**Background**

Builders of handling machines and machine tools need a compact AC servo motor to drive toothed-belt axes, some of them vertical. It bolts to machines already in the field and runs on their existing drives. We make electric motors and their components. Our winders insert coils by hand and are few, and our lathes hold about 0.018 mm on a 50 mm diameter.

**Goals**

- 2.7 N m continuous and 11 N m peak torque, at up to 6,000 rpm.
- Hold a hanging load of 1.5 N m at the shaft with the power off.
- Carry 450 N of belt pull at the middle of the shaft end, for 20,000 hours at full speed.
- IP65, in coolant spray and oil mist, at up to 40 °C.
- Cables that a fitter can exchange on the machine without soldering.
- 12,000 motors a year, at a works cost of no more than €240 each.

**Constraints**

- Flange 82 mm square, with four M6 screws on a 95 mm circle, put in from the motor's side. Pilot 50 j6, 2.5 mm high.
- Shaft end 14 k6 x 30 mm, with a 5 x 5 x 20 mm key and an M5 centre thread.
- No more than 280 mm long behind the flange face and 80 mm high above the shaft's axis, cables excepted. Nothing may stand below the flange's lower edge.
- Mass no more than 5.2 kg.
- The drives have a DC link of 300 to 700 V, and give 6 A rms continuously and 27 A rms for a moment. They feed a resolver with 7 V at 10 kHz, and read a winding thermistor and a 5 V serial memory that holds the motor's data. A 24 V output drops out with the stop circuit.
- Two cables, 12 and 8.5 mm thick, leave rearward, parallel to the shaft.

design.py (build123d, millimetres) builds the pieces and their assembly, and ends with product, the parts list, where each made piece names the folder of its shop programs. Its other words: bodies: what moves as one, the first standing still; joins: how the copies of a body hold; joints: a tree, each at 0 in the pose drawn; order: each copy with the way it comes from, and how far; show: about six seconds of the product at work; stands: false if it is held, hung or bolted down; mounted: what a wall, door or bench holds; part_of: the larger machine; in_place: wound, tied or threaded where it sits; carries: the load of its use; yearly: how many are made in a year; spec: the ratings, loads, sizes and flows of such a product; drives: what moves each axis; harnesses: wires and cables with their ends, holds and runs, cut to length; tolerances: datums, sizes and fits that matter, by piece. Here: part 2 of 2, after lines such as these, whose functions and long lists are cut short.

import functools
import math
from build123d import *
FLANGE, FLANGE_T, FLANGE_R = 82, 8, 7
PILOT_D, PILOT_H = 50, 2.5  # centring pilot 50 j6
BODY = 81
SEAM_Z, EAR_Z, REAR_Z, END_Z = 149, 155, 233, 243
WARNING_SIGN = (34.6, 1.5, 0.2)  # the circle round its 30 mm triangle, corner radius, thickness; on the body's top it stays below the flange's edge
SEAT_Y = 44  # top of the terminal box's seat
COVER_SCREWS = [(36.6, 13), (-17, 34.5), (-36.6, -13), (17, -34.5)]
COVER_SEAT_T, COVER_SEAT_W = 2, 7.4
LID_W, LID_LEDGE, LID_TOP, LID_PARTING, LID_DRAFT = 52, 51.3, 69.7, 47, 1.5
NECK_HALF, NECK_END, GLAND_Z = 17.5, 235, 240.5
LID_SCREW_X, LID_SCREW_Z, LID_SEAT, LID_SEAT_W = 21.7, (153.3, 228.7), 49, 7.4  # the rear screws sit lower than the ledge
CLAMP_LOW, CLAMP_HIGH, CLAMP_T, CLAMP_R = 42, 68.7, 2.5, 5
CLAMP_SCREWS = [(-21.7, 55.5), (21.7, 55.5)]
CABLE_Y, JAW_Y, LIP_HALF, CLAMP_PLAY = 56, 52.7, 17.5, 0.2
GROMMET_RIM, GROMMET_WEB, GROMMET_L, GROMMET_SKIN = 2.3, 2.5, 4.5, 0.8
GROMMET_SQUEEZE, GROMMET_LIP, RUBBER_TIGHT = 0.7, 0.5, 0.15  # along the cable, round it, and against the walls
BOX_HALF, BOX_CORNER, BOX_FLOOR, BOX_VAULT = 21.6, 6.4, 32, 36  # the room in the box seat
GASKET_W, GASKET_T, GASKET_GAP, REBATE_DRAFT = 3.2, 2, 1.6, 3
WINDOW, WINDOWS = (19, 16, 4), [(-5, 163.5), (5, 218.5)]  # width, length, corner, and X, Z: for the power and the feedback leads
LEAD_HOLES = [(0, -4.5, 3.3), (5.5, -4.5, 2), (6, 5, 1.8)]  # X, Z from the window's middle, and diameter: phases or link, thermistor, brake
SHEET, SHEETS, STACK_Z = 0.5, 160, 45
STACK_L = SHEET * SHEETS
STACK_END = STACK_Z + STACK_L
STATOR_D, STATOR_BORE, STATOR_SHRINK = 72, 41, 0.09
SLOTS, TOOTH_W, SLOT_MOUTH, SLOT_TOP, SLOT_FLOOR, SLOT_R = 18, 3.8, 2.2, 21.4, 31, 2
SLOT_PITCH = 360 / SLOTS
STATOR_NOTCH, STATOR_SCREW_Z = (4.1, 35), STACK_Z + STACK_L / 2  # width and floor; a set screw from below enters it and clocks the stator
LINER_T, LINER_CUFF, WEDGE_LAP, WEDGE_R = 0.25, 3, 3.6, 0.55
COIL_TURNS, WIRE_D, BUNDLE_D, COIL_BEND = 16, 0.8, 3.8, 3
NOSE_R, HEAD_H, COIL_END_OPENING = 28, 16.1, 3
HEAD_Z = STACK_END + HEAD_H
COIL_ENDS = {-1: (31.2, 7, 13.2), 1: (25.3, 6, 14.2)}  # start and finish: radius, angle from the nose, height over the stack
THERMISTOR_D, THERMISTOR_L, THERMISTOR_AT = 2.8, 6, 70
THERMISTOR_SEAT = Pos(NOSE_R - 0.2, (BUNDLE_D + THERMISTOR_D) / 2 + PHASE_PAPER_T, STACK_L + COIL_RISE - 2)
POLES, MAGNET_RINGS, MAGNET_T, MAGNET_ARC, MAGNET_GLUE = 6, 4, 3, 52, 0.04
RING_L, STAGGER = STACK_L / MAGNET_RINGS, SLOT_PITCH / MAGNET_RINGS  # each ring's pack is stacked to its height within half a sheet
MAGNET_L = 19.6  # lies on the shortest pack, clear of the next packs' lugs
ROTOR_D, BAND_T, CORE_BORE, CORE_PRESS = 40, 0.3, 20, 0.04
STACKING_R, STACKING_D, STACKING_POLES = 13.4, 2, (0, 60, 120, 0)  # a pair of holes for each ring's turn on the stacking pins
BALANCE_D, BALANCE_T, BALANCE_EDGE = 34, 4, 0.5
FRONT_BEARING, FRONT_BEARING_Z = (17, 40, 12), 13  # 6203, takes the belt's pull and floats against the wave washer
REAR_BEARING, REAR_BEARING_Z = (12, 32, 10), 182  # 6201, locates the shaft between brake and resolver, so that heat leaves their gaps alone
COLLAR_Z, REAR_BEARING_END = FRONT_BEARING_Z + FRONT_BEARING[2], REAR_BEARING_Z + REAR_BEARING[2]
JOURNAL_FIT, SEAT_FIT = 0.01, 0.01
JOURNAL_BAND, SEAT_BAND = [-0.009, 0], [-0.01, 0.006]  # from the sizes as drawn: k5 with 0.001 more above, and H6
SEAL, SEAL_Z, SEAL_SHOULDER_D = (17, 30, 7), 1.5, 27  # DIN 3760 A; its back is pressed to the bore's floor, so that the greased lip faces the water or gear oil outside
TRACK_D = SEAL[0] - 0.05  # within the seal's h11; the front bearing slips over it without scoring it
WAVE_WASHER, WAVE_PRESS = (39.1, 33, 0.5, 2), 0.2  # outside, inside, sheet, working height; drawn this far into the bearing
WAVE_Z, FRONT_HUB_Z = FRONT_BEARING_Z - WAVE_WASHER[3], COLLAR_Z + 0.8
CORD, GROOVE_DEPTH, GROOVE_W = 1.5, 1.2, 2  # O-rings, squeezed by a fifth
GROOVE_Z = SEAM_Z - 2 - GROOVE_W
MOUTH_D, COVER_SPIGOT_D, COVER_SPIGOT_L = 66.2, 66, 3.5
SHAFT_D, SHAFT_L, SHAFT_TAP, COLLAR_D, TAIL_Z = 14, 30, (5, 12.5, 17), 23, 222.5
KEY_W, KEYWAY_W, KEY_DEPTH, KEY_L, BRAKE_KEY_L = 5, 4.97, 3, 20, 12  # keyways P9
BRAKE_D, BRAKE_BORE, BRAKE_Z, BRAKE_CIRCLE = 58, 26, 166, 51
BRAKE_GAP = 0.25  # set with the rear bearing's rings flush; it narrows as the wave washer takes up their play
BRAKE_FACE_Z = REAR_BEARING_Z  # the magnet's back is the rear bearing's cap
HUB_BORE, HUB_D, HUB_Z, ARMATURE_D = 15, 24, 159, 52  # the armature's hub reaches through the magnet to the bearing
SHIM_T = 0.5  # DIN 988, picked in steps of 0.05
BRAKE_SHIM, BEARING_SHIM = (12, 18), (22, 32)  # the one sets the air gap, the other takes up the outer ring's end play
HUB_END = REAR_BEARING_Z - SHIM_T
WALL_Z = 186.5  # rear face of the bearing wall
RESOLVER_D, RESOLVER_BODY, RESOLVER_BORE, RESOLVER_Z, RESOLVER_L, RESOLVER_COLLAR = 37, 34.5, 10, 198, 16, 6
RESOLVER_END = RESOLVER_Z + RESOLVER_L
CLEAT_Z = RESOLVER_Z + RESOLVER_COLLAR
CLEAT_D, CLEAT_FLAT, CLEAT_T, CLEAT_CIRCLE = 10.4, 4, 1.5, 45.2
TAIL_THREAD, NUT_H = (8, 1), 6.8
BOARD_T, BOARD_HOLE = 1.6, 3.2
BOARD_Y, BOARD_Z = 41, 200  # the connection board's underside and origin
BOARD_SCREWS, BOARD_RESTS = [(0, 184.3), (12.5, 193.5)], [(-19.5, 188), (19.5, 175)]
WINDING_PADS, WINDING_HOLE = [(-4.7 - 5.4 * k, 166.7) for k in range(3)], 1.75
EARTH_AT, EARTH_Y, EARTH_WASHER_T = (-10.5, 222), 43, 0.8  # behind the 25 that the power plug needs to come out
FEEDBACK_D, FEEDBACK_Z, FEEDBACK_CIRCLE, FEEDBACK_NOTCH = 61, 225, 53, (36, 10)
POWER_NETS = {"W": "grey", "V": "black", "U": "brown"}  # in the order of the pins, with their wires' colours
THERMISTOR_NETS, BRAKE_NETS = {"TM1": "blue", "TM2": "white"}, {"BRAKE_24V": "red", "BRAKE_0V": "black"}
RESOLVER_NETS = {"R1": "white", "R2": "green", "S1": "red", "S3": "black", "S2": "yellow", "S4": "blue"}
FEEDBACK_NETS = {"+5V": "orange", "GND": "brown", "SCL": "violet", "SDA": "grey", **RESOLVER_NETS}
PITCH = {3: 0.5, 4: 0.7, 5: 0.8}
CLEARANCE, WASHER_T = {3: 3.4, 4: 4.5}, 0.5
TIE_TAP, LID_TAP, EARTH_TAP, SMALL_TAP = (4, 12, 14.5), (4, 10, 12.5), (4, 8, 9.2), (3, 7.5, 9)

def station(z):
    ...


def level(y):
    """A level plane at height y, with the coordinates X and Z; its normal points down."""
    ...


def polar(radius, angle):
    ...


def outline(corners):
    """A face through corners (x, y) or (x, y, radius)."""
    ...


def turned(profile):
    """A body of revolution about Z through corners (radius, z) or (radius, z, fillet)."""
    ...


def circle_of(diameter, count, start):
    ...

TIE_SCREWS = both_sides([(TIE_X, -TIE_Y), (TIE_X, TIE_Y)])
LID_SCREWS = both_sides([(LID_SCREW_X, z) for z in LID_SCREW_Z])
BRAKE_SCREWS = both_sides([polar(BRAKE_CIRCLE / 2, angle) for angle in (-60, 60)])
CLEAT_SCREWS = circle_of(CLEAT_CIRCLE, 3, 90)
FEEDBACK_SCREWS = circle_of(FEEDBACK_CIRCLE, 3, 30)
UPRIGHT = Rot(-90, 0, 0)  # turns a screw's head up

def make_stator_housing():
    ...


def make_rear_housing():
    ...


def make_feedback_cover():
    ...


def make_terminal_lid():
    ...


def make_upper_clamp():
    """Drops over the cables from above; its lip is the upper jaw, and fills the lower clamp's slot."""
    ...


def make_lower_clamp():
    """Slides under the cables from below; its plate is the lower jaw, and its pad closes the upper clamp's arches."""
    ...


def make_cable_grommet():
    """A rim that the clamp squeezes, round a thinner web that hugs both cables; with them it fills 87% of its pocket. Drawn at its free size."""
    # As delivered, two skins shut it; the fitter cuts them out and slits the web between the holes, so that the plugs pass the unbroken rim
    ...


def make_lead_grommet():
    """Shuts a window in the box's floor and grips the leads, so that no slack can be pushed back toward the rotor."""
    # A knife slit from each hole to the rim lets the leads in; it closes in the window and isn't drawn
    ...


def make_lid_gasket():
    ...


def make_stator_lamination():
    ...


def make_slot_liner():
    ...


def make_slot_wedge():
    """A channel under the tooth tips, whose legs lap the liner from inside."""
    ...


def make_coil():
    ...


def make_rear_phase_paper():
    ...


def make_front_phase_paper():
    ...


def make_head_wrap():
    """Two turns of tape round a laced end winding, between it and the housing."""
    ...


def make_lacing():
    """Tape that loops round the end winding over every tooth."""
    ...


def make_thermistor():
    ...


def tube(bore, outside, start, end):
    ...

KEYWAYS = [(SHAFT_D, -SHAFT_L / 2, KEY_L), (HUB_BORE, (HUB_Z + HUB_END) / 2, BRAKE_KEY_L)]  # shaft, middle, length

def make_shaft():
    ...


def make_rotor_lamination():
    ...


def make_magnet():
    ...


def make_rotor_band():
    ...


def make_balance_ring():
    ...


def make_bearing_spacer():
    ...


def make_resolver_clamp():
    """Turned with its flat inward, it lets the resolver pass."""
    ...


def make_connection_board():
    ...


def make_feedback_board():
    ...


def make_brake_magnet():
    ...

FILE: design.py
def make_brake_armature():
    length, poles = HUB_END - HUB_Z, BRAKE_Z - HUB_Z
    with BuildPart() as armature:
        add(tube(HUB_BORE, HUB_D, 0, length))
        chamfer(armature.edges().filter_by(GeomType.CIRCLE), 0.3)
        add(tube(HUB_D - 1, 46, 0, 3))  # the hub's flange, the flat spring and the disc
        add(tube(36, 42, 3, 3.5))
        add(tube(33, ARMATURE_D, 3.5, poles - BRAKE_GAP))
        Box(KEY_W, HUB_BORE / 2 + 2.3, length, align=(Align.CENTER, Align.MIN, Align.MIN), mode=Mode.SUBTRACT)
    return armature.part


def make_shim(bore, outside):
    return tube(bore + 0.1, outside - 0.1, 0, SHIM_T)


def make_resolver_stator():
    collar, body = RESOLVER_D / 2, RESOLVER_BODY / 2
    return turned([(10.3, 0), (collar - 0.5, 0), (collar, 0.5), (collar, RESOLVER_COLLAR), (body, RESOLVER_COLLAR), (body, RESOLVER_L), (body - 1, RESOLVER_L), (body - 1, RESOLVER_L - 1), (10.3, RESOLVER_L - 1)])


def make_resolver_rotor():
    bore = RESOLVER_BORE / 2
    return turned([(bore, 0), (7, 0), (7, 1), (10, 1), (10, 6), (8.5, 6), (8.5, 8), (10, 8), (10, RESOLVER_L - 2), (7, RESOLVER_L - 2), (7, RESOLVER_L), (bore, RESOLVER_L)])


def raceway(bore, outside, width, play=0):
    """The inner ring's shoulders and the groove between them."""
    shoulder = bore / 2 + 0.16 * (outside - bore) + play
    return [(shoulder, 0.3), (shoulder, 0.28 * width), (shoulder - 0.18 * width, 0.5 * width, 0.25 * width), (shoulder, 0.72 * width), (shoulder, width - 0.3)]


def make_inner_ring(bore, outside, width):
    track = raceway(bore, outside, width)
    return turned([(bore / 2, 0, 0.6), (track[0][0] - 0.3, 0), *track, (track[0][0] - 0.3, width), (bore / 2, width, 0.6)])


def make_outer_ring(bore, outside, width):
    land = outside / 2 - 0.16 * (outside - bore)
    return turned([(land, 0.3), (land, 0), (outside / 2, 0, 0.6), (outside / 2, width, 0.6), (land, width), (land, width - 0.3), *reversed(raceway(bore, outside, width, 0.05))])


def make_shaft_seal():
    shaft, room, width = TRACK_D / 2, (SEAL[1] - TRACK_D) / 2, SEAL[2]
    ring = [(0.93, 0), (1, 0.1), (1, 0.9), (0.93, 1), (0.76, 1), (0.72, 0.95), (0.72, 0.28)]
    lip = [(0.3, 0.28), (0.25, 0.42), (0.3, 0.56), (0.41, 0.62), (0.41, 0.7), (0.3, 0.76), (0.36, 0.8), (0.36, 0.88), (0.3, 0.95), (0.23, 0.95), (0, 0.72), (0.205, 0.28), (0.22, 0)]
    return turned([(shaft + a * room, b * width) for a, b in ring] + [(shaft + a * width, b * width) for a, b in lip])


def make_wave_washer():
    outside, inside, sheet, height = WAVE_WASHER
    wave = (height + WAVE_PRESS - sheet) / 2
    rims = [Edge.make_spline([(*polar(d / 2, a), wave + wave * math.cos(math.radians(3 * a))) for a in range(0, 360, 10)], periodic=True) for d in (inside, outside)]
    with BuildPart() as washer:
        extrude(Face.make_surface_from_curves(*rims), amount=sheet, dir=(0, 0, 1))
    return washer.part


def make_key(length):
    with BuildPart() as key:
        with BuildSketch():
            SlotOverall(length, KEY_W)
        extrude(amount=KEY_W)
        chamfer(key.edges().filter_by(Plane.XY), 0.3)
    return key.part


def make_o_ring(bore):
    with BuildPart() as ring:
        Torus((bore + CORD) / 2, CORD / 2)
    return ring.part


def shank(thread, length):
    lead = 0.12 * thread
    return [(0, -length), (thread / 2 - lead, -length), (thread / 2, lead - length), (thread / 2, 0)]


def make_cap_screw(thread, length):
    head, key = {3: (5.5, 2.5), 4: (7, 3)}[thread]
    with BuildPart() as screw:
        add(turned([*shank(thread, length), (head / 2, 0), (head / 2, thread, thread / 8), (0, thread)]))
        with BuildSketch(station(thread)):
            RegularPolygon(key / 2, 6, major_radius=False)
        extrude(amount=-0.55 * thread, mode=Mode.SUBTRACT)
    return screw.part


def make_cross_screw(thread, length, head, height):
    with BuildPart() as screw:
        add(turned([*shank(thread, length), (head / 2, 0), (head / 2, height, 0.55 * height), (0, height)]))
        with BuildSketch(station(height)):
            Rectangle(0.5 * head, 0.22 * thread)
            Rectangle(0.22 * thread, 0.5 * head)
        extrude(amount=-0.6 * height, mode=Mode.SUBTRACT)
    return screw.part


def make_washer(outside, thickness=WASHER_T):
    return tube(4.3, outside, 0, thickness)


def make_set_screw(thread, length):
    with BuildPart() as screw:
        add(turned([*shank(thread, length), (0, 0)]))
        with BuildSketch():
            RegularPolygon(thread / 4, 6, major_radius=False)
        extrude(amount=-length / 2, mode=Mode.SUBTRACT)
    return screw.part


def make_warning_sign():
    """A hot-surface triangle of self-adhesive foil; its print isn't drawn."""
    around, corner, thickness = WARNING_SIGN
    with BuildPart() as sign:
        extrude(outline([(x, y, corner) for x, y in circle_of(around, 3, 90)]), amount=thickness)
    return sign.part


def make_resolver_nut():
    with BuildPart() as nut:
        with BuildSketch():
            RegularPolygon(6.5, 6, major_radius=False)
        extrude(amount=NUT_H)
        add(turned([(TAIL_THREAD[0] / 2, 0), (6.4, 0), (7.6, 0.8), (7.6, NUT_H - 0.8), (6.4, NUT_H), (TAIL_THREAD[0] / 2, NUT_H)]), mode=Mode.INTERSECT)
    return nut.part


MOTOR = Pos(0, 0, FLANGE / 2) * Rot(90, 0, 0)  # the shaft points to +y
RING_SHEETS = SHEETS // MAGNET_RINGS


def on_axis(z, angle=0):
    return MOTOR * Pos(0, 0, z) * Rot(0, 0, angle)


def from_rear(places, z):
    return [MOTOR * Pos(x, y, z) for x, y in places]


def from_above(places, y):
    return [MOTOR * Pos(x, y, z) * UPRIGHT for x, z in places]


def in_keyway(diameter, z, length):
    return MOTOR * Pos(0, diameter / 2 - KEY_DEPTH, z) * UPRIGHT * Rot(0, 0, 90)


def at(x, y, z):
    """A point of the motor's frame in the product's."""
    return [round(x, 2), round(-z, 2), round(FLANGE / 2 + y, 2)]


THERMISTOR_PLACE = on_axis(STACK_Z, THERMISTOR_AT) * THERMISTOR_SEAT
RING_TURNS = [ring * STAGGER - pole for ring, pole in enumerate(STACKING_POLES)]

if __name__ == "__main__":
    stator_sheet, rotor_sheet, liner, wedge, coil, lacing = make_stator_lamination(), make_rotor_lamination(), make_slot_liner(), make_slot_wedge(), make_coil(), make_lacing()
    magnet, balance_ring, resolver_clamp, washer = make_magnet(), make_balance_ring(), make_resolver_clamp(), make_washer(8)
    rear_paper, front_paper, head_wrap, lead_grommet = make_rear_phase_paper(), make_front_phase_paper(), make_head_wrap(), make_lead_grommet()
    cap_3x8, cap_3x10, cap_4x14, cap_4x16 = (make_cap_screw(*size) for size in ((3, 8), (3, 10), (4, 14), (4, 16)))
    pan_3x8, cheese_4x12 = make_cross_screw(3, 8, 5.6, 2.4), make_cross_screw(4, 12, 7, 2.6)
    assembly = Compound(children=[
        MOTOR * make_stator_housing(),  # Stator housing-1
        MOTOR * make_rear_housing(),  # Rear housing-1
        MOTOR * make_feedback_cover(),  # Feedback cover-1
        MOTOR * make_terminal_lid(),  # Terminal lid-1
        MOTOR * make_upper_clamp(),  # Upper clamp-1
        MOTOR * make_lower_clamp(),  # Lower clamp-1
        MOTOR * Pos(0, CABLE_Y, GLAND_Z - GROMMET_L - GROMMET_SQUEEZE) * make_cable_grommet(),  # Cable grommet-1
        *[MOTOR * Pos(x, 0, z) * Rot(0, turn, 0) * lead_grommet for (x, z), turn in zip(WINDOWS, (0, 180))],  # Lead grommet
        MOTOR * level(SEAT_Y + GASKET_T).location * make_lid_gasket(),  # Lid gasket-1
        *[on_axis(STACK_Z + k * SHEET) * stator_sheet for k in range(SHEETS)],  # Stator lamination
        *[on_axis(STACK_Z - LINER_CUFF, k * SLOT_PITCH) * liner for k in range(SLOTS)],  # Slot liner
        *[on_axis(STACK_Z - LINER_CUFF, k * SLOT_PITCH) * wedge for k in range(SLOTS)],  # Slot wedge
        *[on_axis(STACK_Z, (k + 1.5) * SLOT_PITCH) * coil for k in range(SLOTS)],  # Coil
        *[on_axis(STACK_Z, (k + 1.5) * SLOT_PITCH) * front_paper for k in range(SLOTS)],  # Front phase paper
        *[on_axis(STACK_Z, (k + 1.5) * SLOT_PITCH) * rear_paper for k in range(SLOTS)],  # Rear phase paper
        *[place * lacing for place in (on_axis(STACK_Z) * Rot(180, 0, 0), on_axis(STACK_END))],  # Lacing
        THERMISTOR_PLACE * make_thermistor(),  # Thermistor-1
        *[on_axis(z) * head_wrap for z in (STACK_Z - HEAD_H, STACK_END)],  # Head wrap
        MOTOR * Pos(0, -STATOR_NOTCH[1] - 5, STATOR_SCREW_Z) * Rot(90, 0, 0) * make_set_screw(4, 5),  # Stator screw-1
        from_above([(0, STACK_Z + STACK_L / 2)], BODY / 2)[0] * make_warning_sign(),  # Warning sign-1
        MOTOR * make_shaft(),  # Shaft-1
        *[on_axis(STACK_Z + k * SHEET, RING_TURNS[k // RING_SHEETS]) * rotor_sheet for k in range(SHEETS)],  # Rotor lamination
        *[on_axis(STACK_Z + ring * RING_L, ring * STAGGER + pole * 360 / POLES) * magnet for ring in range(MAGNET_RINGS) for pole in range(POLES)],  # Magnet
        on_axis(STACK_Z) * make_rotor_band(),  # Rotor band-1
        *[on_axis(z) * balance_ring for z in (STACK_Z - BALANCE_T, STACK_END)],  # Balance ring
        in_keyway(*KEYWAYS[0]) * make_key(KEY_L),  # Shaft key-1
        in_keyway(*KEYWAYS[1]) * make_key(BRAKE_KEY_L),  # Brake key-1
        on_axis(FRONT_BEARING_Z) * make_inner_ring(*FRONT_BEARING),  # Front bearing inner-1
        on_axis(FRONT_BEARING_Z) * make_outer_ring(*FRONT_BEARING),  # Front bearing outer-1
        on_axis(REAR_BEARING_Z) * make_inner_ring(*REAR_BEARING),  # Rear bearing inner-1
        on_axis(REAR_BEARING_Z) * make_outer_ring(*REAR_BEARING),  # Rear bearing outer-1
        on_axis(HUB_END) * make_shim(*BRAKE_SHIM),  # Brake shim-1
        on_axis(REAR_BEARING_END) * make_shim(*BEARING_SHIM),  # Bearing shim-1
        on_axis(REAR_BEARING_END) * make_bearing_spacer(),  # Bearing spacer-1
        on_axis(WAVE_Z) * make_wave_washer(),  # Wave washer-1
        on_axis(SEAL_Z + SEAL[2]) * Rot(180, 0, 0) * make_shaft_seal(),  # Shaft seal-1
        on_axis(GROOVE_Z + GROOVE_W / 2) * make_o_ring(74),  # Housing O-ring-1
        on_axis(REAR_Z - GROOVE_W / 2) * make_o_ring(65.5),  # Cover O-ring-1
        on_axis(BRAKE_Z) * make_brake_magnet(),  # Brake magnet-1
        on_axis(HUB_Z) * make_brake_armature(),  # Brake armature-1
        on_axis(RESOLVER_Z) * make_resolver_stator(),  # Resolver stator-1
        on_axis(RESOLVER_Z) * make_resolver_rotor(),  # Resolver rotor-1
        on_axis(RESOLVER_END) * make_resolver_nut(),  # Resolver nut-1
        *[on_axis(CLEAT_Z, 90 + 120 * k) * Pos(CLEAT_CIRCLE / 2, 0) * resolver_clamp for k in range(3)],  # Resolver clamp
        on_axis(FEEDBACK_Z) * make_feedback_board(),  # Feedback board-1
        MOTOR * Pos(0, BOARD_Y, BOARD_Z) * UPRIGHT * make_connection_board(),  # Connection board-1
        *[place * cap_4x16 for place in from_rear(TIE_SCREWS, EAR_Z)],  # Housing screw
        *[place * cap_4x14 for place in from_above(LID_SCREWS[::3], LID_LEDGE) + from_above(LID_SCREWS[1:3], LID_SEAT)],  # Lid screw
        *[place * pan_3x8 for place in from_rear(COVER_SCREWS, REAR_Z + COVER_SEAT_T)],  # Cover screw
        *[place * washer for place in from_rear(CLAMP_SCREWS, GLAND_Z + 2 * CLAMP_T)],  # Clamp washer
        *[place * cheese_4x12 for place in from_rear(CLAMP_SCREWS, GLAND_Z + 2 * CLAMP_T + WASHER_T)],  # Clamp screw
        *[place * cap_3x10 for place in from_rear(BRAKE_SCREWS, WALL_Z)],  # Brake screw
        *[place * cap_3x8 for place in from_rear(CLEAT_SCREWS, CLEAT_Z + CLEAT_T)],  # Resolver screw
        *[place * pan_3x8 for place in from_rear(FEEDBACK_SCREWS, FEEDBACK_Z + BOARD_T) + from_above(BOARD_SCREWS, BOARD_Y + BOARD_T)],  # Board screw
        from_above([EARTH_AT], EARTH_Y)[0] * make_washer(9, EARTH_WASHER_T),  # Earth washer-1
        from_above([EARTH_AT], EARTH_Y + EARTH_WASHER_T)[0] * make_washer(9),  # Earth lock washer-1
        from_above([EARTH_AT], EARTH_Y + EARTH_WASHER_T + WASHER_T)[0] * make_cross_screw(4, 8, 8, 3.1),  # Earth screw-1
    ])


def copies(name, count):
    return [f"{name}-{k + 1}" for k in range(count)]


def made(folder, material, finish, **more):
    return {"folder": folder, "material": material, "finish": finish, **more}


def bought(name, material, finish, grams, **more):
    return {"bought": name, "material": material, "finish": finish, "grams": grams, **more}


def held(*rounds):
    """Diameters about the axis that are held closer than usual: (diameter as drawn, z, fit or [under, over])."""
    return {"features": [{"at": [diameter / 2, 0, z], "size": size} for diameter, z, size in rounds]}


def put(names, way, travel):
    return {"put": [names] if isinstance(names, str) else names, "from": way, "travel": travel}


FRONT, REAR, ABOVE, BELOW = [0, 1, 0], [0, -1, 0], [0, 0, 1], [0, 0, -1]
PAINT, PLASTIC = "#2c2c2e paint", "#2c2c2e plastic"
BRAKE = "permanent-magnet holding brake 2.2 N m, 24 V 11 W, bore 15"
RESOLVER = "hollow-shaft resolver size 15, 7 V 10 kHz, bore 10"
BEARING_BUILD = "two shields, clearance C3, polyurea grease for 160 C"
BEARING_6203, BEARING_6201 = f"ball bearing 6203, high-capacity type of 11.3 kN, {BEARING_BUILD}", f"ball bearing 6201, {BEARING_BUILD}"
EARTH_SCREW = "earth terminal screw M4 x 8 with captive spring washer and plain washer"
PHASE_PAPERS = copies("Front phase paper", SLOTS) + copies("Rear phase paper", SLOTS)
STATOR_SHEETS, ROTOR_SHEETS = copies("Stator lamination", SHEETS), copies("Rotor lamination", SHEETS)
LINERS, WEDGES, COILS, MAGNETS = copies("Slot liner", SLOTS), copies("Slot wedge", SLOTS), copies("Coil", SLOTS), copies("Magnet", POLES * MAGNET_RINGS)


def round_at(radius, angle, z):
    return at(*polar(radius, angle), z)


def heading(angle, outward=0, onward=0, rearward=0):
    """A direction at that angle round the axis, in the product's frame."""
    (a, b), (c, d) = polar(outward, angle), polar(onward, angle + 90)
    return [round(a + c, 3), -rearward, round(b + d, 3)]


def nose_angle(k):
    return (k + 1.5) * SLOT_PITCH


def coil_end(k, side, onward=0):
    """Where the wire of coil k starts (side -1) or finishes (side 1), beside its rear nose."""
    radius, turn, rise = COIL_ENDS[side]
    angle = nose_angle(k) + side * turn
    return {"on": COILS[k % SLOTS], "by": "lead", "at": round_at(radius, angle, STACK_END + rise), "out": heading(angle, 0, side * onward, 1)}


def crossover(k):
    way = [round_at(radius, nose_angle(k) + turn, HEAD_Z + 2.4) for radius, turn in ((26.5, 19), (28.5, 29), (30.6, 39))]
    return {"name": f"Crossover {k - FIRST_COIL + 1}", "after": "Lacing-2", "ends": {"a": coil_end(k, 1, 0.8), "b": coil_end(k + 3, -1, 0.8)},
            "runs": [{"via": ["a", 29, *way, "b"], "dressed": True}], "wires": [[f"{PHASES[(k - FIRST_COIL) % 3]}{(k - FIRST_COIL) // 3 + 1}", "a.1", "b.1", "AWG20 PTFE white", AMPS]]}


def socket(board, reference, **more):
    return {"board": f"{board} board-1", "ref": reference, **more}


def through_grommet(window, hole, y=BOX_VAULT - 2.5):
    (x, z), (across, along, _), turn = WINDOWS[window], LEAD_HOLES[hole], 1 - 2 * window
    return at(x + turn * across, y, z + turn * along)


def gripped(window, hole):
    return {"grommet": {"by": f"Lead grommet-{window + 1}", "at": through_grommet(window, hole), "along": ABOVE}}


def straight(nets, start, end, size, amps):
    return [[net, f"{start}.{pin}", f"{end}.{pin}", f"{size} PTFE {colour}", amps] for pin, (net, colour) in enumerate(nets.items(), 1)]


# The drive, its stop circuit and the brake's switch are in the machine's cabinet; their two cables plug into the connection board
# All plugs latch, and are rated for 105 C or more; the housing reaches 100 C over the stator at rated torque.
# Phases U, V, W: from the drive's inverter (DC link to 700 V, so 500 V rms), 5.3 A rms, 24 A for a moment; J2 (600 V rms, 26 A) and the winding leads, soldered in at J1.
# Earth: the power cable's ring lug goes under the earth screw's washers, beside the entry; housings and lid meet on bare, masked faces, which carry it on.
# Brake: 24 V 0.46 A from the drive's brake output, which the stop circuit drops; J5, J4 and the brake leads.
# Thermistor: the drive's temperature input; J5, J3 and the thermistor leads, with reinforced insulation from the winding.
# Resolver, 7 V 10 kHz 38 mA, and memory, 5 V 5 mA: the drive's feedback input; J6, J7, the link and the resolver leads.
PHASES, AMPS, FIRST_COIL = "WVU", 5.3, 3
HARNESSES = [
    *[crossover(k) for k in range(FIRST_COIL, FIRST_COIL + SLOTS - 3)],
    {"name": "Star point", "after": "Lacing-2",
     "ends": {**{phase: coil_end(k, 1, 0.8) for k, phase in enumerate(PHASES)}, "star": {"by": "splice", "at": round_at(23.5, 140, HEAD_Z + 5), "along": heading(140, 0, 1)}},
     "holds": {"resin": {"by": "glue", "on": "Lacing-2", "at": round_at(23, 110, HEAD_Z + 1.2), "along": heading(110, 0, 1)}},
     "runs": [*[{"via": [phase, 33 - 8 * k, *[round_at(22.8, angle, HEAD_Z + 3.5 - k) for angle in range(55 + 20 * k, 90, 20)], "resin"], "dressed": True} for k, phase in enumerate(PHASES)],
              {"via": ["resin", 13, "star"], "dressed": True}],
     "wires": [["STAR", f"{phase}.1", "star.1", "AWG20 PTFE white", AMPS] for phase in PHASES]},
    # Winding, thermistor and brake leads start 200 long. They are threaded through their window, in sight, while the rear end still stands off, and drawn up as it goes on;
    # at this step they are pulled taut in the grommet, cut to length and ended.
    {"name": "Winding leads", "after": "Board screw-5",
     "ends": {**{phase: coil_end(FIRST_COIL + k, -1) for k, phase in enumerate(PHASES)}, "pads": socket("Connection", "J1")},
     "holds": gripped(0, 0),
     "runs": [*[{"via": [phase, length, "grommet"], "dressed": True} for phase, length in zip(PHASES, (26, 24, 28))],
              {"via": ["grommet", 34, through_grommet(0, 0, 52), at(WINDING_PADS[1][0], 53.5, WINDING_PADS[1][1]), "pads"], "dressed": True}],
     "wires": [[net, f"pads.{pin}", f"{net}.1", f"AWG18 PTFE 600 V {colour}", AMPS] for pin, (net, colour) in enumerate(POWER_NETS.items(), 1)]},
    {"name": "Thermistor leads", "after": "Board screw-5",
     "ends": {"bead": {"on": "Thermistor-1", "by": "lead", "at": [round(v, 2) for v in (THERMISTOR_PLACE * Pos(0, 0, THERMISTOR_L)).position], "out": REAR, "pitch": 1},
              "plug": socket("Connection", "J3", fitted_in_place=True, keyed="black housing, keyed unlike the brake's")},
     "holds": gripped(0, 1),
     "runs": [{"via": ["bead", 20, "grommet", 45, at(1.5, 56, 163), at(7, 63, 172), "plug"], "dressed": True, "cover": "white sleeve"}],
     "wires": straight(THERMISTOR_NETS, "bead", "plug", "AWG26 600 V", 0.01)},
    {"name": "Brake leads", "after": "Board screw-5",
     "ends": {"coil": {"on": "Brake magnet-1", "by": "lead", "at": through_grommet(0, 2, BRAKE_D / 2), "out": ABOVE, "pitch": 1},
              "plug": socket("Connection", "J4", fitted_in_place=True, keyed="natural housing, keyed unlike the thermistor's")},
     "holds": gripped(0, 2),
     "runs": [{"via": ["coil", 4.5, "grommet", 43, at(6, 54, 168.5), at(14, 63, 172), "plug"], "dressed": True, "cover": "twisted"}],
     "wires": straight(BRAKE_NETS, "coil", "plug", "AWG24 600 V", 0.46)},
    {"name": "Resolver leads", "after": "Board screw-3",
     "ends": {"stator": {"on": "Resolver stator-1", "by": "lead", "at": round_at(RESOLVER_BODY / 2, 115, RESOLVER_END - 4), "out": heading(115, 1), "pitch": 0.9}, "plug": socket("Feedback", "J2")},
     "runs": [{"via": ["stator", 35, at(-10, 25, 219), "plug"], "cover": "twisted"}],
     "wires": straight(RESOLVER_NETS, "stator", "plug", "AWG28", 0.04)},
    {"name": "Feedback link", "after": "Board screw-5",
     "ends": {"box": socket("Connection", "J7"), "cover": socket("Feedback", "J1")},
     "holds": gripped(1, 0),
     "runs": [{"via": ["box", 14, "grommet", 23, "cover"], "cover": "white sleeve"}],
     "wires": straight(FEEDBACK_NETS, "box", "cover", "AWG28", 0.04)},
]

product = {
    "name": "AC servo motor, 82 mm flange, 2.7 N m",
    "yearly": 12000,
    "pieces": {
        "Stator housing": made("stator_housing", "aluminium A380", PAINT),
        "Rear housing": made("rear_housing", "aluminium A380", PAINT),
        "Terminal lid": made("terminal_lid", "aluminium A380", PAINT),
        "Feedback cover": made("feedback_cover", "PA6-GF30", PLASTIC),
        "Upper clamp": made("upper_clamp", "PA6-GF30", PLASTIC),
        "Lower clamp": made("lower_clamp", "PA6-GF30", PLASTIC),
        "Cable grommet": made("cable_grommet", "rubber FKM", "black rubber"),
        "Lead grommet": made("lead_grommet", "silicone", "#8f3b2c rubber"),
        "Lid gasket": made("lid_gasket", "rubber FKM", "black rubber"),
        "Stator lamination": made("stator_lamination", "electrical steel M400-50A", "steel"),
        "Rotor lamination": made("rotor_lamination", "electrical steel M400-50A", "steel"),
        "Slot liner": made("slot_liner", "PPSU", "#efe9d6 plastic"),
        "Slot wedge": made("slot_wedge", "PPSU", "#efe9d6 plastic", flexible=True),
        "Shaft": made("shaft", "steel C45", "bright steel"),
        "Balance ring": made("balance_ring", "brass C360", "brass"),
        "Bearing spacer": made("bearing_spacer", "free-cutting steel 11SMnPb30", "bright steel"),
        "Resolver clamp": made("resolver_clamp", "alloy steel 42CrMo4", "zinc steel"),
        "Connection board": made("connection_board", "FR4", "green"),
        "Feedback board": made("feedback_board", "FR4", "green"),
        "Magnet": bought(f"NdFeB N35UH (180 C) arc magnet R19.7 x 3 x {MAGNET_L}, 52 degrees, nickel-plated", "neodymium", "nickel", 7.4),

        "Coil": bought(f"enamelled copper winding wire {WIRE_D}, grade 2, class 200, 3.9 m in {COIL_TURNS} turns", "copper", "copper", 18),
        "Rotor band": bought("glass fibre banding tape 0.1 x 10 in epoxy, three layers", "fabric", "#d9c98f plastic", 5.5),
        "Lacing": bought("flat polyester lacing twine 1.5 x 0.3", "fabric", "white fabric", 0.6, flexible=True),
        **{f"{end} phase paper": bought("aramid paper tape 0.18 x 19, class H, 40 long", "fabric", "#efe9d6 fabric", 0.12, flexible=True) for end in ("Front", "Rear")},
        "Head wrap": bought("glass cloth insulating tape 0.18 x 16, class H, two turns", "fabric", "white fabric", 1.4, flexible=True),
        "Thermistor": bought("winding thermistor 155 C, sealed with epoxy in a double aramid cap, reinforced insulation tested at 4 kV, two PTFE leads", "epoxy resin", "blue plastic", 0.1),
        "Brake magnet": bought(BRAKE, "steel", "zinc steel", 185, threads=[
            {"male": False, "d": 3, "pitch": PITCH[3], "from": [x, y, BRAKE_FACE_Z - BRAKE_Z], "to": [x, y, BRAKE_FACE_Z - BRAKE_Z - SMALL_TAP[1]]} for x, y in BRAKE_SCREWS]),
        "Brake armature": bought(BRAKE, "steel", "blackened steel", 80),
        "Resolver stator": bought(RESOLVER, "steel", "stainless steel", 65),
        "Resolver rotor": bought(RESOLVER, "steel", "steel", 22),
        "Front bearing inner": {"bought": BEARING_6203, "material": "steel", "finish": "steel"},
        "Front bearing outer": {"bought": BEARING_6203, "material": "steel", "finish": "steel"},
        "Rear bearing inner": {"bought": BEARING_6201, "material": "steel", "finish": "steel"},
        "Rear bearing outer": {"bought": BEARING_6201, "material": "steel", "finish": "steel"},
        "Shaft seal": bought("rotary shaft seal 17 x 30 x 7, type A, fkm, with stainless garter", "rubber FKM", "#7a3b2a rubber", 7.4),
        "Wave washer": bought("wave spring washer for bearing 6203, 39.1 x 33 x 0.5, 4 high free, 90 N at 2", "spring steel", "bright steel", 1.36, flexible=True),
        "Brake shim": bought("shim ring DIN 988 12 x 18 x 0.5", "steel", "bright steel", 0.55),
        "Bearing shim": bought("shim ring DIN 988 22 x 32 x 0.5", "steel", "bright steel", 1.65),
        "Shaft key": bought("parallel key DIN6885 A 5 x 5 x 20, steel C45", "steel C45", "bright steel", 3.71),
        "Brake key": bought("parallel key DIN6885 A 5 x 5 x 12, steel C45", "steel C45", "bright steel", 2.1),
        "Housing O-ring": {"bought": "ORING 74x1.5", "material": "rubber FKM"},
        "Cover O-ring": {"bought": "ORING 65.5x1.5", "material": "rubber FKM"},  # both are fitted greased
        "Resolver nut": {"bought": "ISO4032 M8x1"},
        "Housing screw": {"bought": "ISO4762 M4x16", "finish": "blackened steel"},
        "Stator screw": {"bought": "ISO4026 M4x5", "finish": "blackened steel"},
        "Lid screw": {"bought": "ISO4762 M4x14", "finish": "blackened steel"},
        "Cover screw": {"bought": "ISO7045 M3x8", "finish": "blackened steel"},
        "Clamp screw": bought("cheese head screw with cross recess, ISO 7048 M4x12", "steel", "blackened steel", 1.7, threads=[
            {"male": True, "d": 4, "pitch": PITCH[4], "from": [0, 0, 0], "to": [0, 0, -12]}]),
        "Clamp washer": bought("small washer ISO 7092, 4.3 x 8 x 0.5", "steel", "blackened steel", 0.14),
        "Brake screw": {"bought": "ISO4762 M3x10"},
        "Resolver screw": {"bought": "ISO4762 M3x8"},
        "Board screw": {"bought": "ISO7045 M3x8"},
        "Earth screw": bought(EARTH_SCREW, "steel", "zinc steel", 1.7, threads=[{"male": True, "d": 4, "pitch": PITCH[4], "from": [0, 0, 0], "to": [0, 0, -8]}]),
        "Earth washer": bought(EARTH_SCREW, "steel", "zinc steel", 0.31),
        "Earth lock washer": bought(EARTH_SCREW, "spring steel", "zinc steel", 0.19),
        "Warning sign": bought("hot-surface warning sign ISO 7010-W017, side 30, printed on self-adhesive stainless foil 0.2, for 150 C and coolant", "steel", "#f2c200 paint", 0.6),
    },
    "bodies": {
        "frame": ["Stator housing-1"],
        "rotor": ["Shaft-1", *ROTOR_SHEETS, *MAGNETS, "Rotor band-1", *copies("Balance ring", 2), "Shaft key-1", "Brake key-1", "Front bearing inner-1", "Rear bearing inner-1",
                  "Brake shim-1", "Bearing spacer-1", "Brake armature-1", "Resolver rotor-1", "Resolver nut-1"],
    },
    "joins": [
        *[[a, b, "glue"] for stack in (STATOR_SHEETS, ROTOR_SHEETS) for a, b in zip(stack, stack[1:])],  # bonding varnish
        *[[sheet, "Stator housing-1", "press"] for sheet in STATOR_SHEETS],  # shrunk in, 0.06 to 0.17 tight
        *[[name, "Shaft-1", "press"] for name in (*ROTOR_SHEETS, *copies("Balance ring", 2), "Front bearing inner-1", "Rear bearing inner-1", "Shaft key-1", "Brake key-1")],
        *[[name, STATOR_SHEETS[SHEETS // 2], "glue"] for name in LINERS],
        *[[a, b, "glue"] for names in (WEDGES, COILS) for a, b in zip(names, LINERS)],
        *[[name, paper, "tie"] for name, paper in zip(copies("Lacing", 2), PHASE_PAPERS[::SLOTS])],  # it goes round all the coils
        *[[paper, name, "glue"] for paper, name in zip(PHASE_PAPERS, 2 * COILS)],
        *[[wrap, name, "glue"] for wrap, name in zip(copies("Head wrap", 2), copies("Lacing", 2))],
        ["Thermistor-1", "Rear phase paper-3", "glue"],
        ["Lid gasket-1", "Terminal lid-1", "glue"],  # its self-adhesive back keeps it in the lifted lid
        ["Warning sign-1", "Stator housing-1", "glue"],
        *[[name, "Rear housing-1", "snap"] for name in copies("Lead grommet", 2)],
        *[[name, ROTOR_SHEETS[k // POLES * RING_SHEETS + RING_SHEETS // 2], "glue"] for k, name in enumerate(MAGNETS)],
        *[["Rotor band-1", name, "glue"] for name in MAGNETS],
        ["Shaft seal-1", "Stator housing-1", "press"],  # its rubber jacket is sold 0.2 over the bore, and is drawn as fitted
        ["Resolver nut-1", "Shaft-1", "glue"],  # threadlocker, as on the screws that must seal or could fall into the rotor
        *[[name, host, "glue"] for screw, count, host in (("Stator screw", 1, "Stator housing-1"), ("Brake screw", 4, "Brake magnet-1"), ("Resolver screw", 3, "Rear housing-1"), ("Board screw", 5, "Rear housing-1"))
          for name in copies(screw, count)],
    ],
    "tolerances": {
        "Stator housing": held((STATOR_D - STATOR_SHRINK, STATOR_SCREW_Z, "JS6"), (FRONT_BEARING[1] + SEAT_FIT, (FRONT_BEARING_Z + COLLAR_Z) / 2, SEAT_BAND),
                               (PILOT_D, -PILOT_H / 2, [-0.007, 0.011])),  # the pilot is 50 j6 with 0.002 more below
        "Rear housing": held((REAR_BEARING[1] + SEAT_FIT, (REAR_BEARING_Z + REAR_BEARING_END) / 2, SEAT_BAND)),
        "Stator lamination": held((STATOR_D, SHEET / 2, [-0.02, 0.07])),
        "Shaft": held((CORE_BORE + CORE_PRESS, STACK_Z + STACK_L / 2, "h5"), (SHAFT_D + JOURNAL_FIT, -SHAFT_L / 2, [-0.009, 0.002]),  # the shaft end is 14 k6
                      *[(bore + JOURNAL_FIT, z + width / 2, JOURNAL_BAND) for (bore, _, width), z in ((FRONT_BEARING, FRONT_BEARING_Z), (REAR_BEARING, REAR_BEARING_Z))]),
        "Rotor lamination": held((CORE_BORE, SHEET / 2, "H7")),
        "Balance ring": held((CORE_BORE, BALANCE_T / 2, "JS6")),
        "Feedback cover": held((COVER_SPIGOT_D, REAR_Z - GROOVE_W / 2, "js12")),  # under its O-ring
    },
    "joints": [{"name": "shaft", "type": "hinge", "on": "frame", "moves": "rotor", "at": at(0, 0, FRONT_BEARING_Z + FRONT_BEARING[2] / 2), "axis": FRONT}],
    "drives": [{"joint": "shaft", "by": [STATOR_SHEETS[RING_SHEETS // 2], "Magnet-1"], "rated": 2.7, "peak": 11, "speed": 36000, "brake": True}],
    "harnesses": HARNESSES,
    "order": [
        {"put": ["Stator housing-1"]},
        {"group": "stator", "steps": [
            *[put(sheet, REAR, 10) for sheet in STATOR_SHEETS],
            put(LINERS, REAR, 90),
            {"put": COILS, "in_place": "wound"},  # wound on a former, drawn in through the slot mouths and shaped in place
            put(WEDGES, REAR, 105),  # their film legs are pinched together under the heads, and spring open in the slot
            *[{"put": [paper], "in_place": "wound"} for paper in PHASE_PAPERS],
            {"put": ["Thermistor-1"], "path": [heading(THERMISTOR_AT, rearward=15)]},
            {"put": copies("Lacing", 2), "in_place": "tied"},
            {"put": copies("Head wrap", 2), "in_place": "wound"}]},
        put("@stator", REAR, 130),  # into the hot housing
        put("Stator screw-1", BELOW, 10),
        put("Wave washer-1", REAR, 145),
        {"group": "rotor core", "steps": [put(sheet, REAR, 10) for sheet in ROTOR_SHEETS]},  # stacked on the fixture's two pins, and baked into one
        {"group": "rotor", "steps": [
            {"put": ["Shaft-1"]},
            put("Balance ring-1", REAR, 190),
            put("@rotor core", REAR, 185),  # pressed on cold and oiled, with the shaft's collar on the anvil
            *[put(name, [x, 0, y], 15) for k, name in enumerate(MAGNETS) for x, y in [polar(1, k // POLES * STAGGER + k % POLES * 360 / POLES)]],
            put("Balance ring-2", REAR, 105),
            {"put": ["Rotor band-1"], "in_place": "wound"},
            put("Brake key-1", ABOVE, 20),
            put("Brake armature-1", REAR, 70),
            put("Brake shim-1", REAR, 50),  # picked beforehand, with magnet and armature stood on the bearing and a gauge on the stroke
            put("Brake magnet-1", REAR, 65),  # clings to its armature, and the bearing shuts it in
            put(["Rear bearing inner-1", "Rear bearing outer-1"], REAR, 50),  # each bearing is pressed by its inner ring, with the shaft's other end on the anvil
            put(["Front bearing inner-1", "Front bearing outer-1"], FRONT, 60)]},
        put("@rotor", REAR, 190),
        put("Shaft seal-1", FRONT, 45),  # over a fitting sleeve that covers keyway and shoulder
        {"group": "rear end", "steps": [
            {"put": ["Rear housing-1"]},
            put("Bearing shim-1", FRONT, 60),  # the thinnest with which the brake's magnet nips the outer ring; laid in with grease
            put("Housing O-ring-1", FRONT, 15)]},
        put("@rear end", REAR, 90),  # slides over the outer ring with the brake released; two guide studs in the magnet bring its holes into line
        put(copies("Brake screw", 4), REAR, 65),
        put(copies("Housing screw", 4), REAR, 100),
        put("Bearing spacer-1", REAR, 50),
        put("Resolver rotor-1", REAR, 45),
        put("Resolver nut-1", REAR, 30),
        put("Resolver stator-1", REAR, 45),  # turned to the magnets' angle before its clamps are tightened
        put(copies("Resolver clamp", 3), REAR, 40),
        put(copies("Resolver screw", 3), REAR, 45),
        put("Feedback board-1", REAR, 20),
        put(copies("Board screw", 3), REAR, 25),
        put(copies("Lead grommet", 2), ABOVE, 20),
        put("Connection board-1", ABOVE, 20),
        put(copies("Board screw", 5)[3:], ABOVE, 25),
        put(["Earth screw-1", "Earth lock washer-1", "Earth washer-1"], ABOVE, 20),
        put("Cover O-ring-1", REAR, 15),
        put("Feedback cover-1", REAR, 20),
        put(copies("Cover screw", 4), REAR, 20),
        {"group": "lid", "steps": [{"put": ["Terminal lid-1"]}, put("Lid gasket-1", BELOW, 10)]},
        put("@lid", ABOVE, 40),
        put(copies("Lid screw", 4), ABOVE, 40),
        put("Cable grommet-1", REAR, 15),
        put("Lower clamp-1", REAR, 15),
        put("Upper clamp-1", REAR, 15),
        put(copies("Clamp washer", 2), REAR, 10),
        put(copies("Clamp screw", 2), REAR, 20),
        put("Shaft key-1", ABOVE, 45),
        put("Warning sign-1", ABOVE, 20),
    ],
    "show": [{"move": {"shaft": 90}, "seconds": 0.8}, {"move": {"shaft": -90}, "seconds": 1.2}, {"move": {"shaft": 1080}, "seconds": 3, "steady": True}, {"move": {"shaft": 720}, "seconds": 1}],
    "carries": [{"on": ["Shaft-1"], "newtons": 450}],  # a toothed belt's pull
    "stands": False,
    "mounted": ["Stator housing-1"],
    "part_of": "machine axis with its servo drive",
    "spec": {"grams": 4650, "size": [FLANGE, None, None], "ip": 65, "mates": [["Stator housing-1", "PCD 95"]],
             "loads": [{"joint": "shaft", "newton_metres": 11}, {"on": "Shaft-1", "newtons": 450, "way": [0, 0, -1], "at": at(0, 0, -SHAFT_L / 2)}]},
}
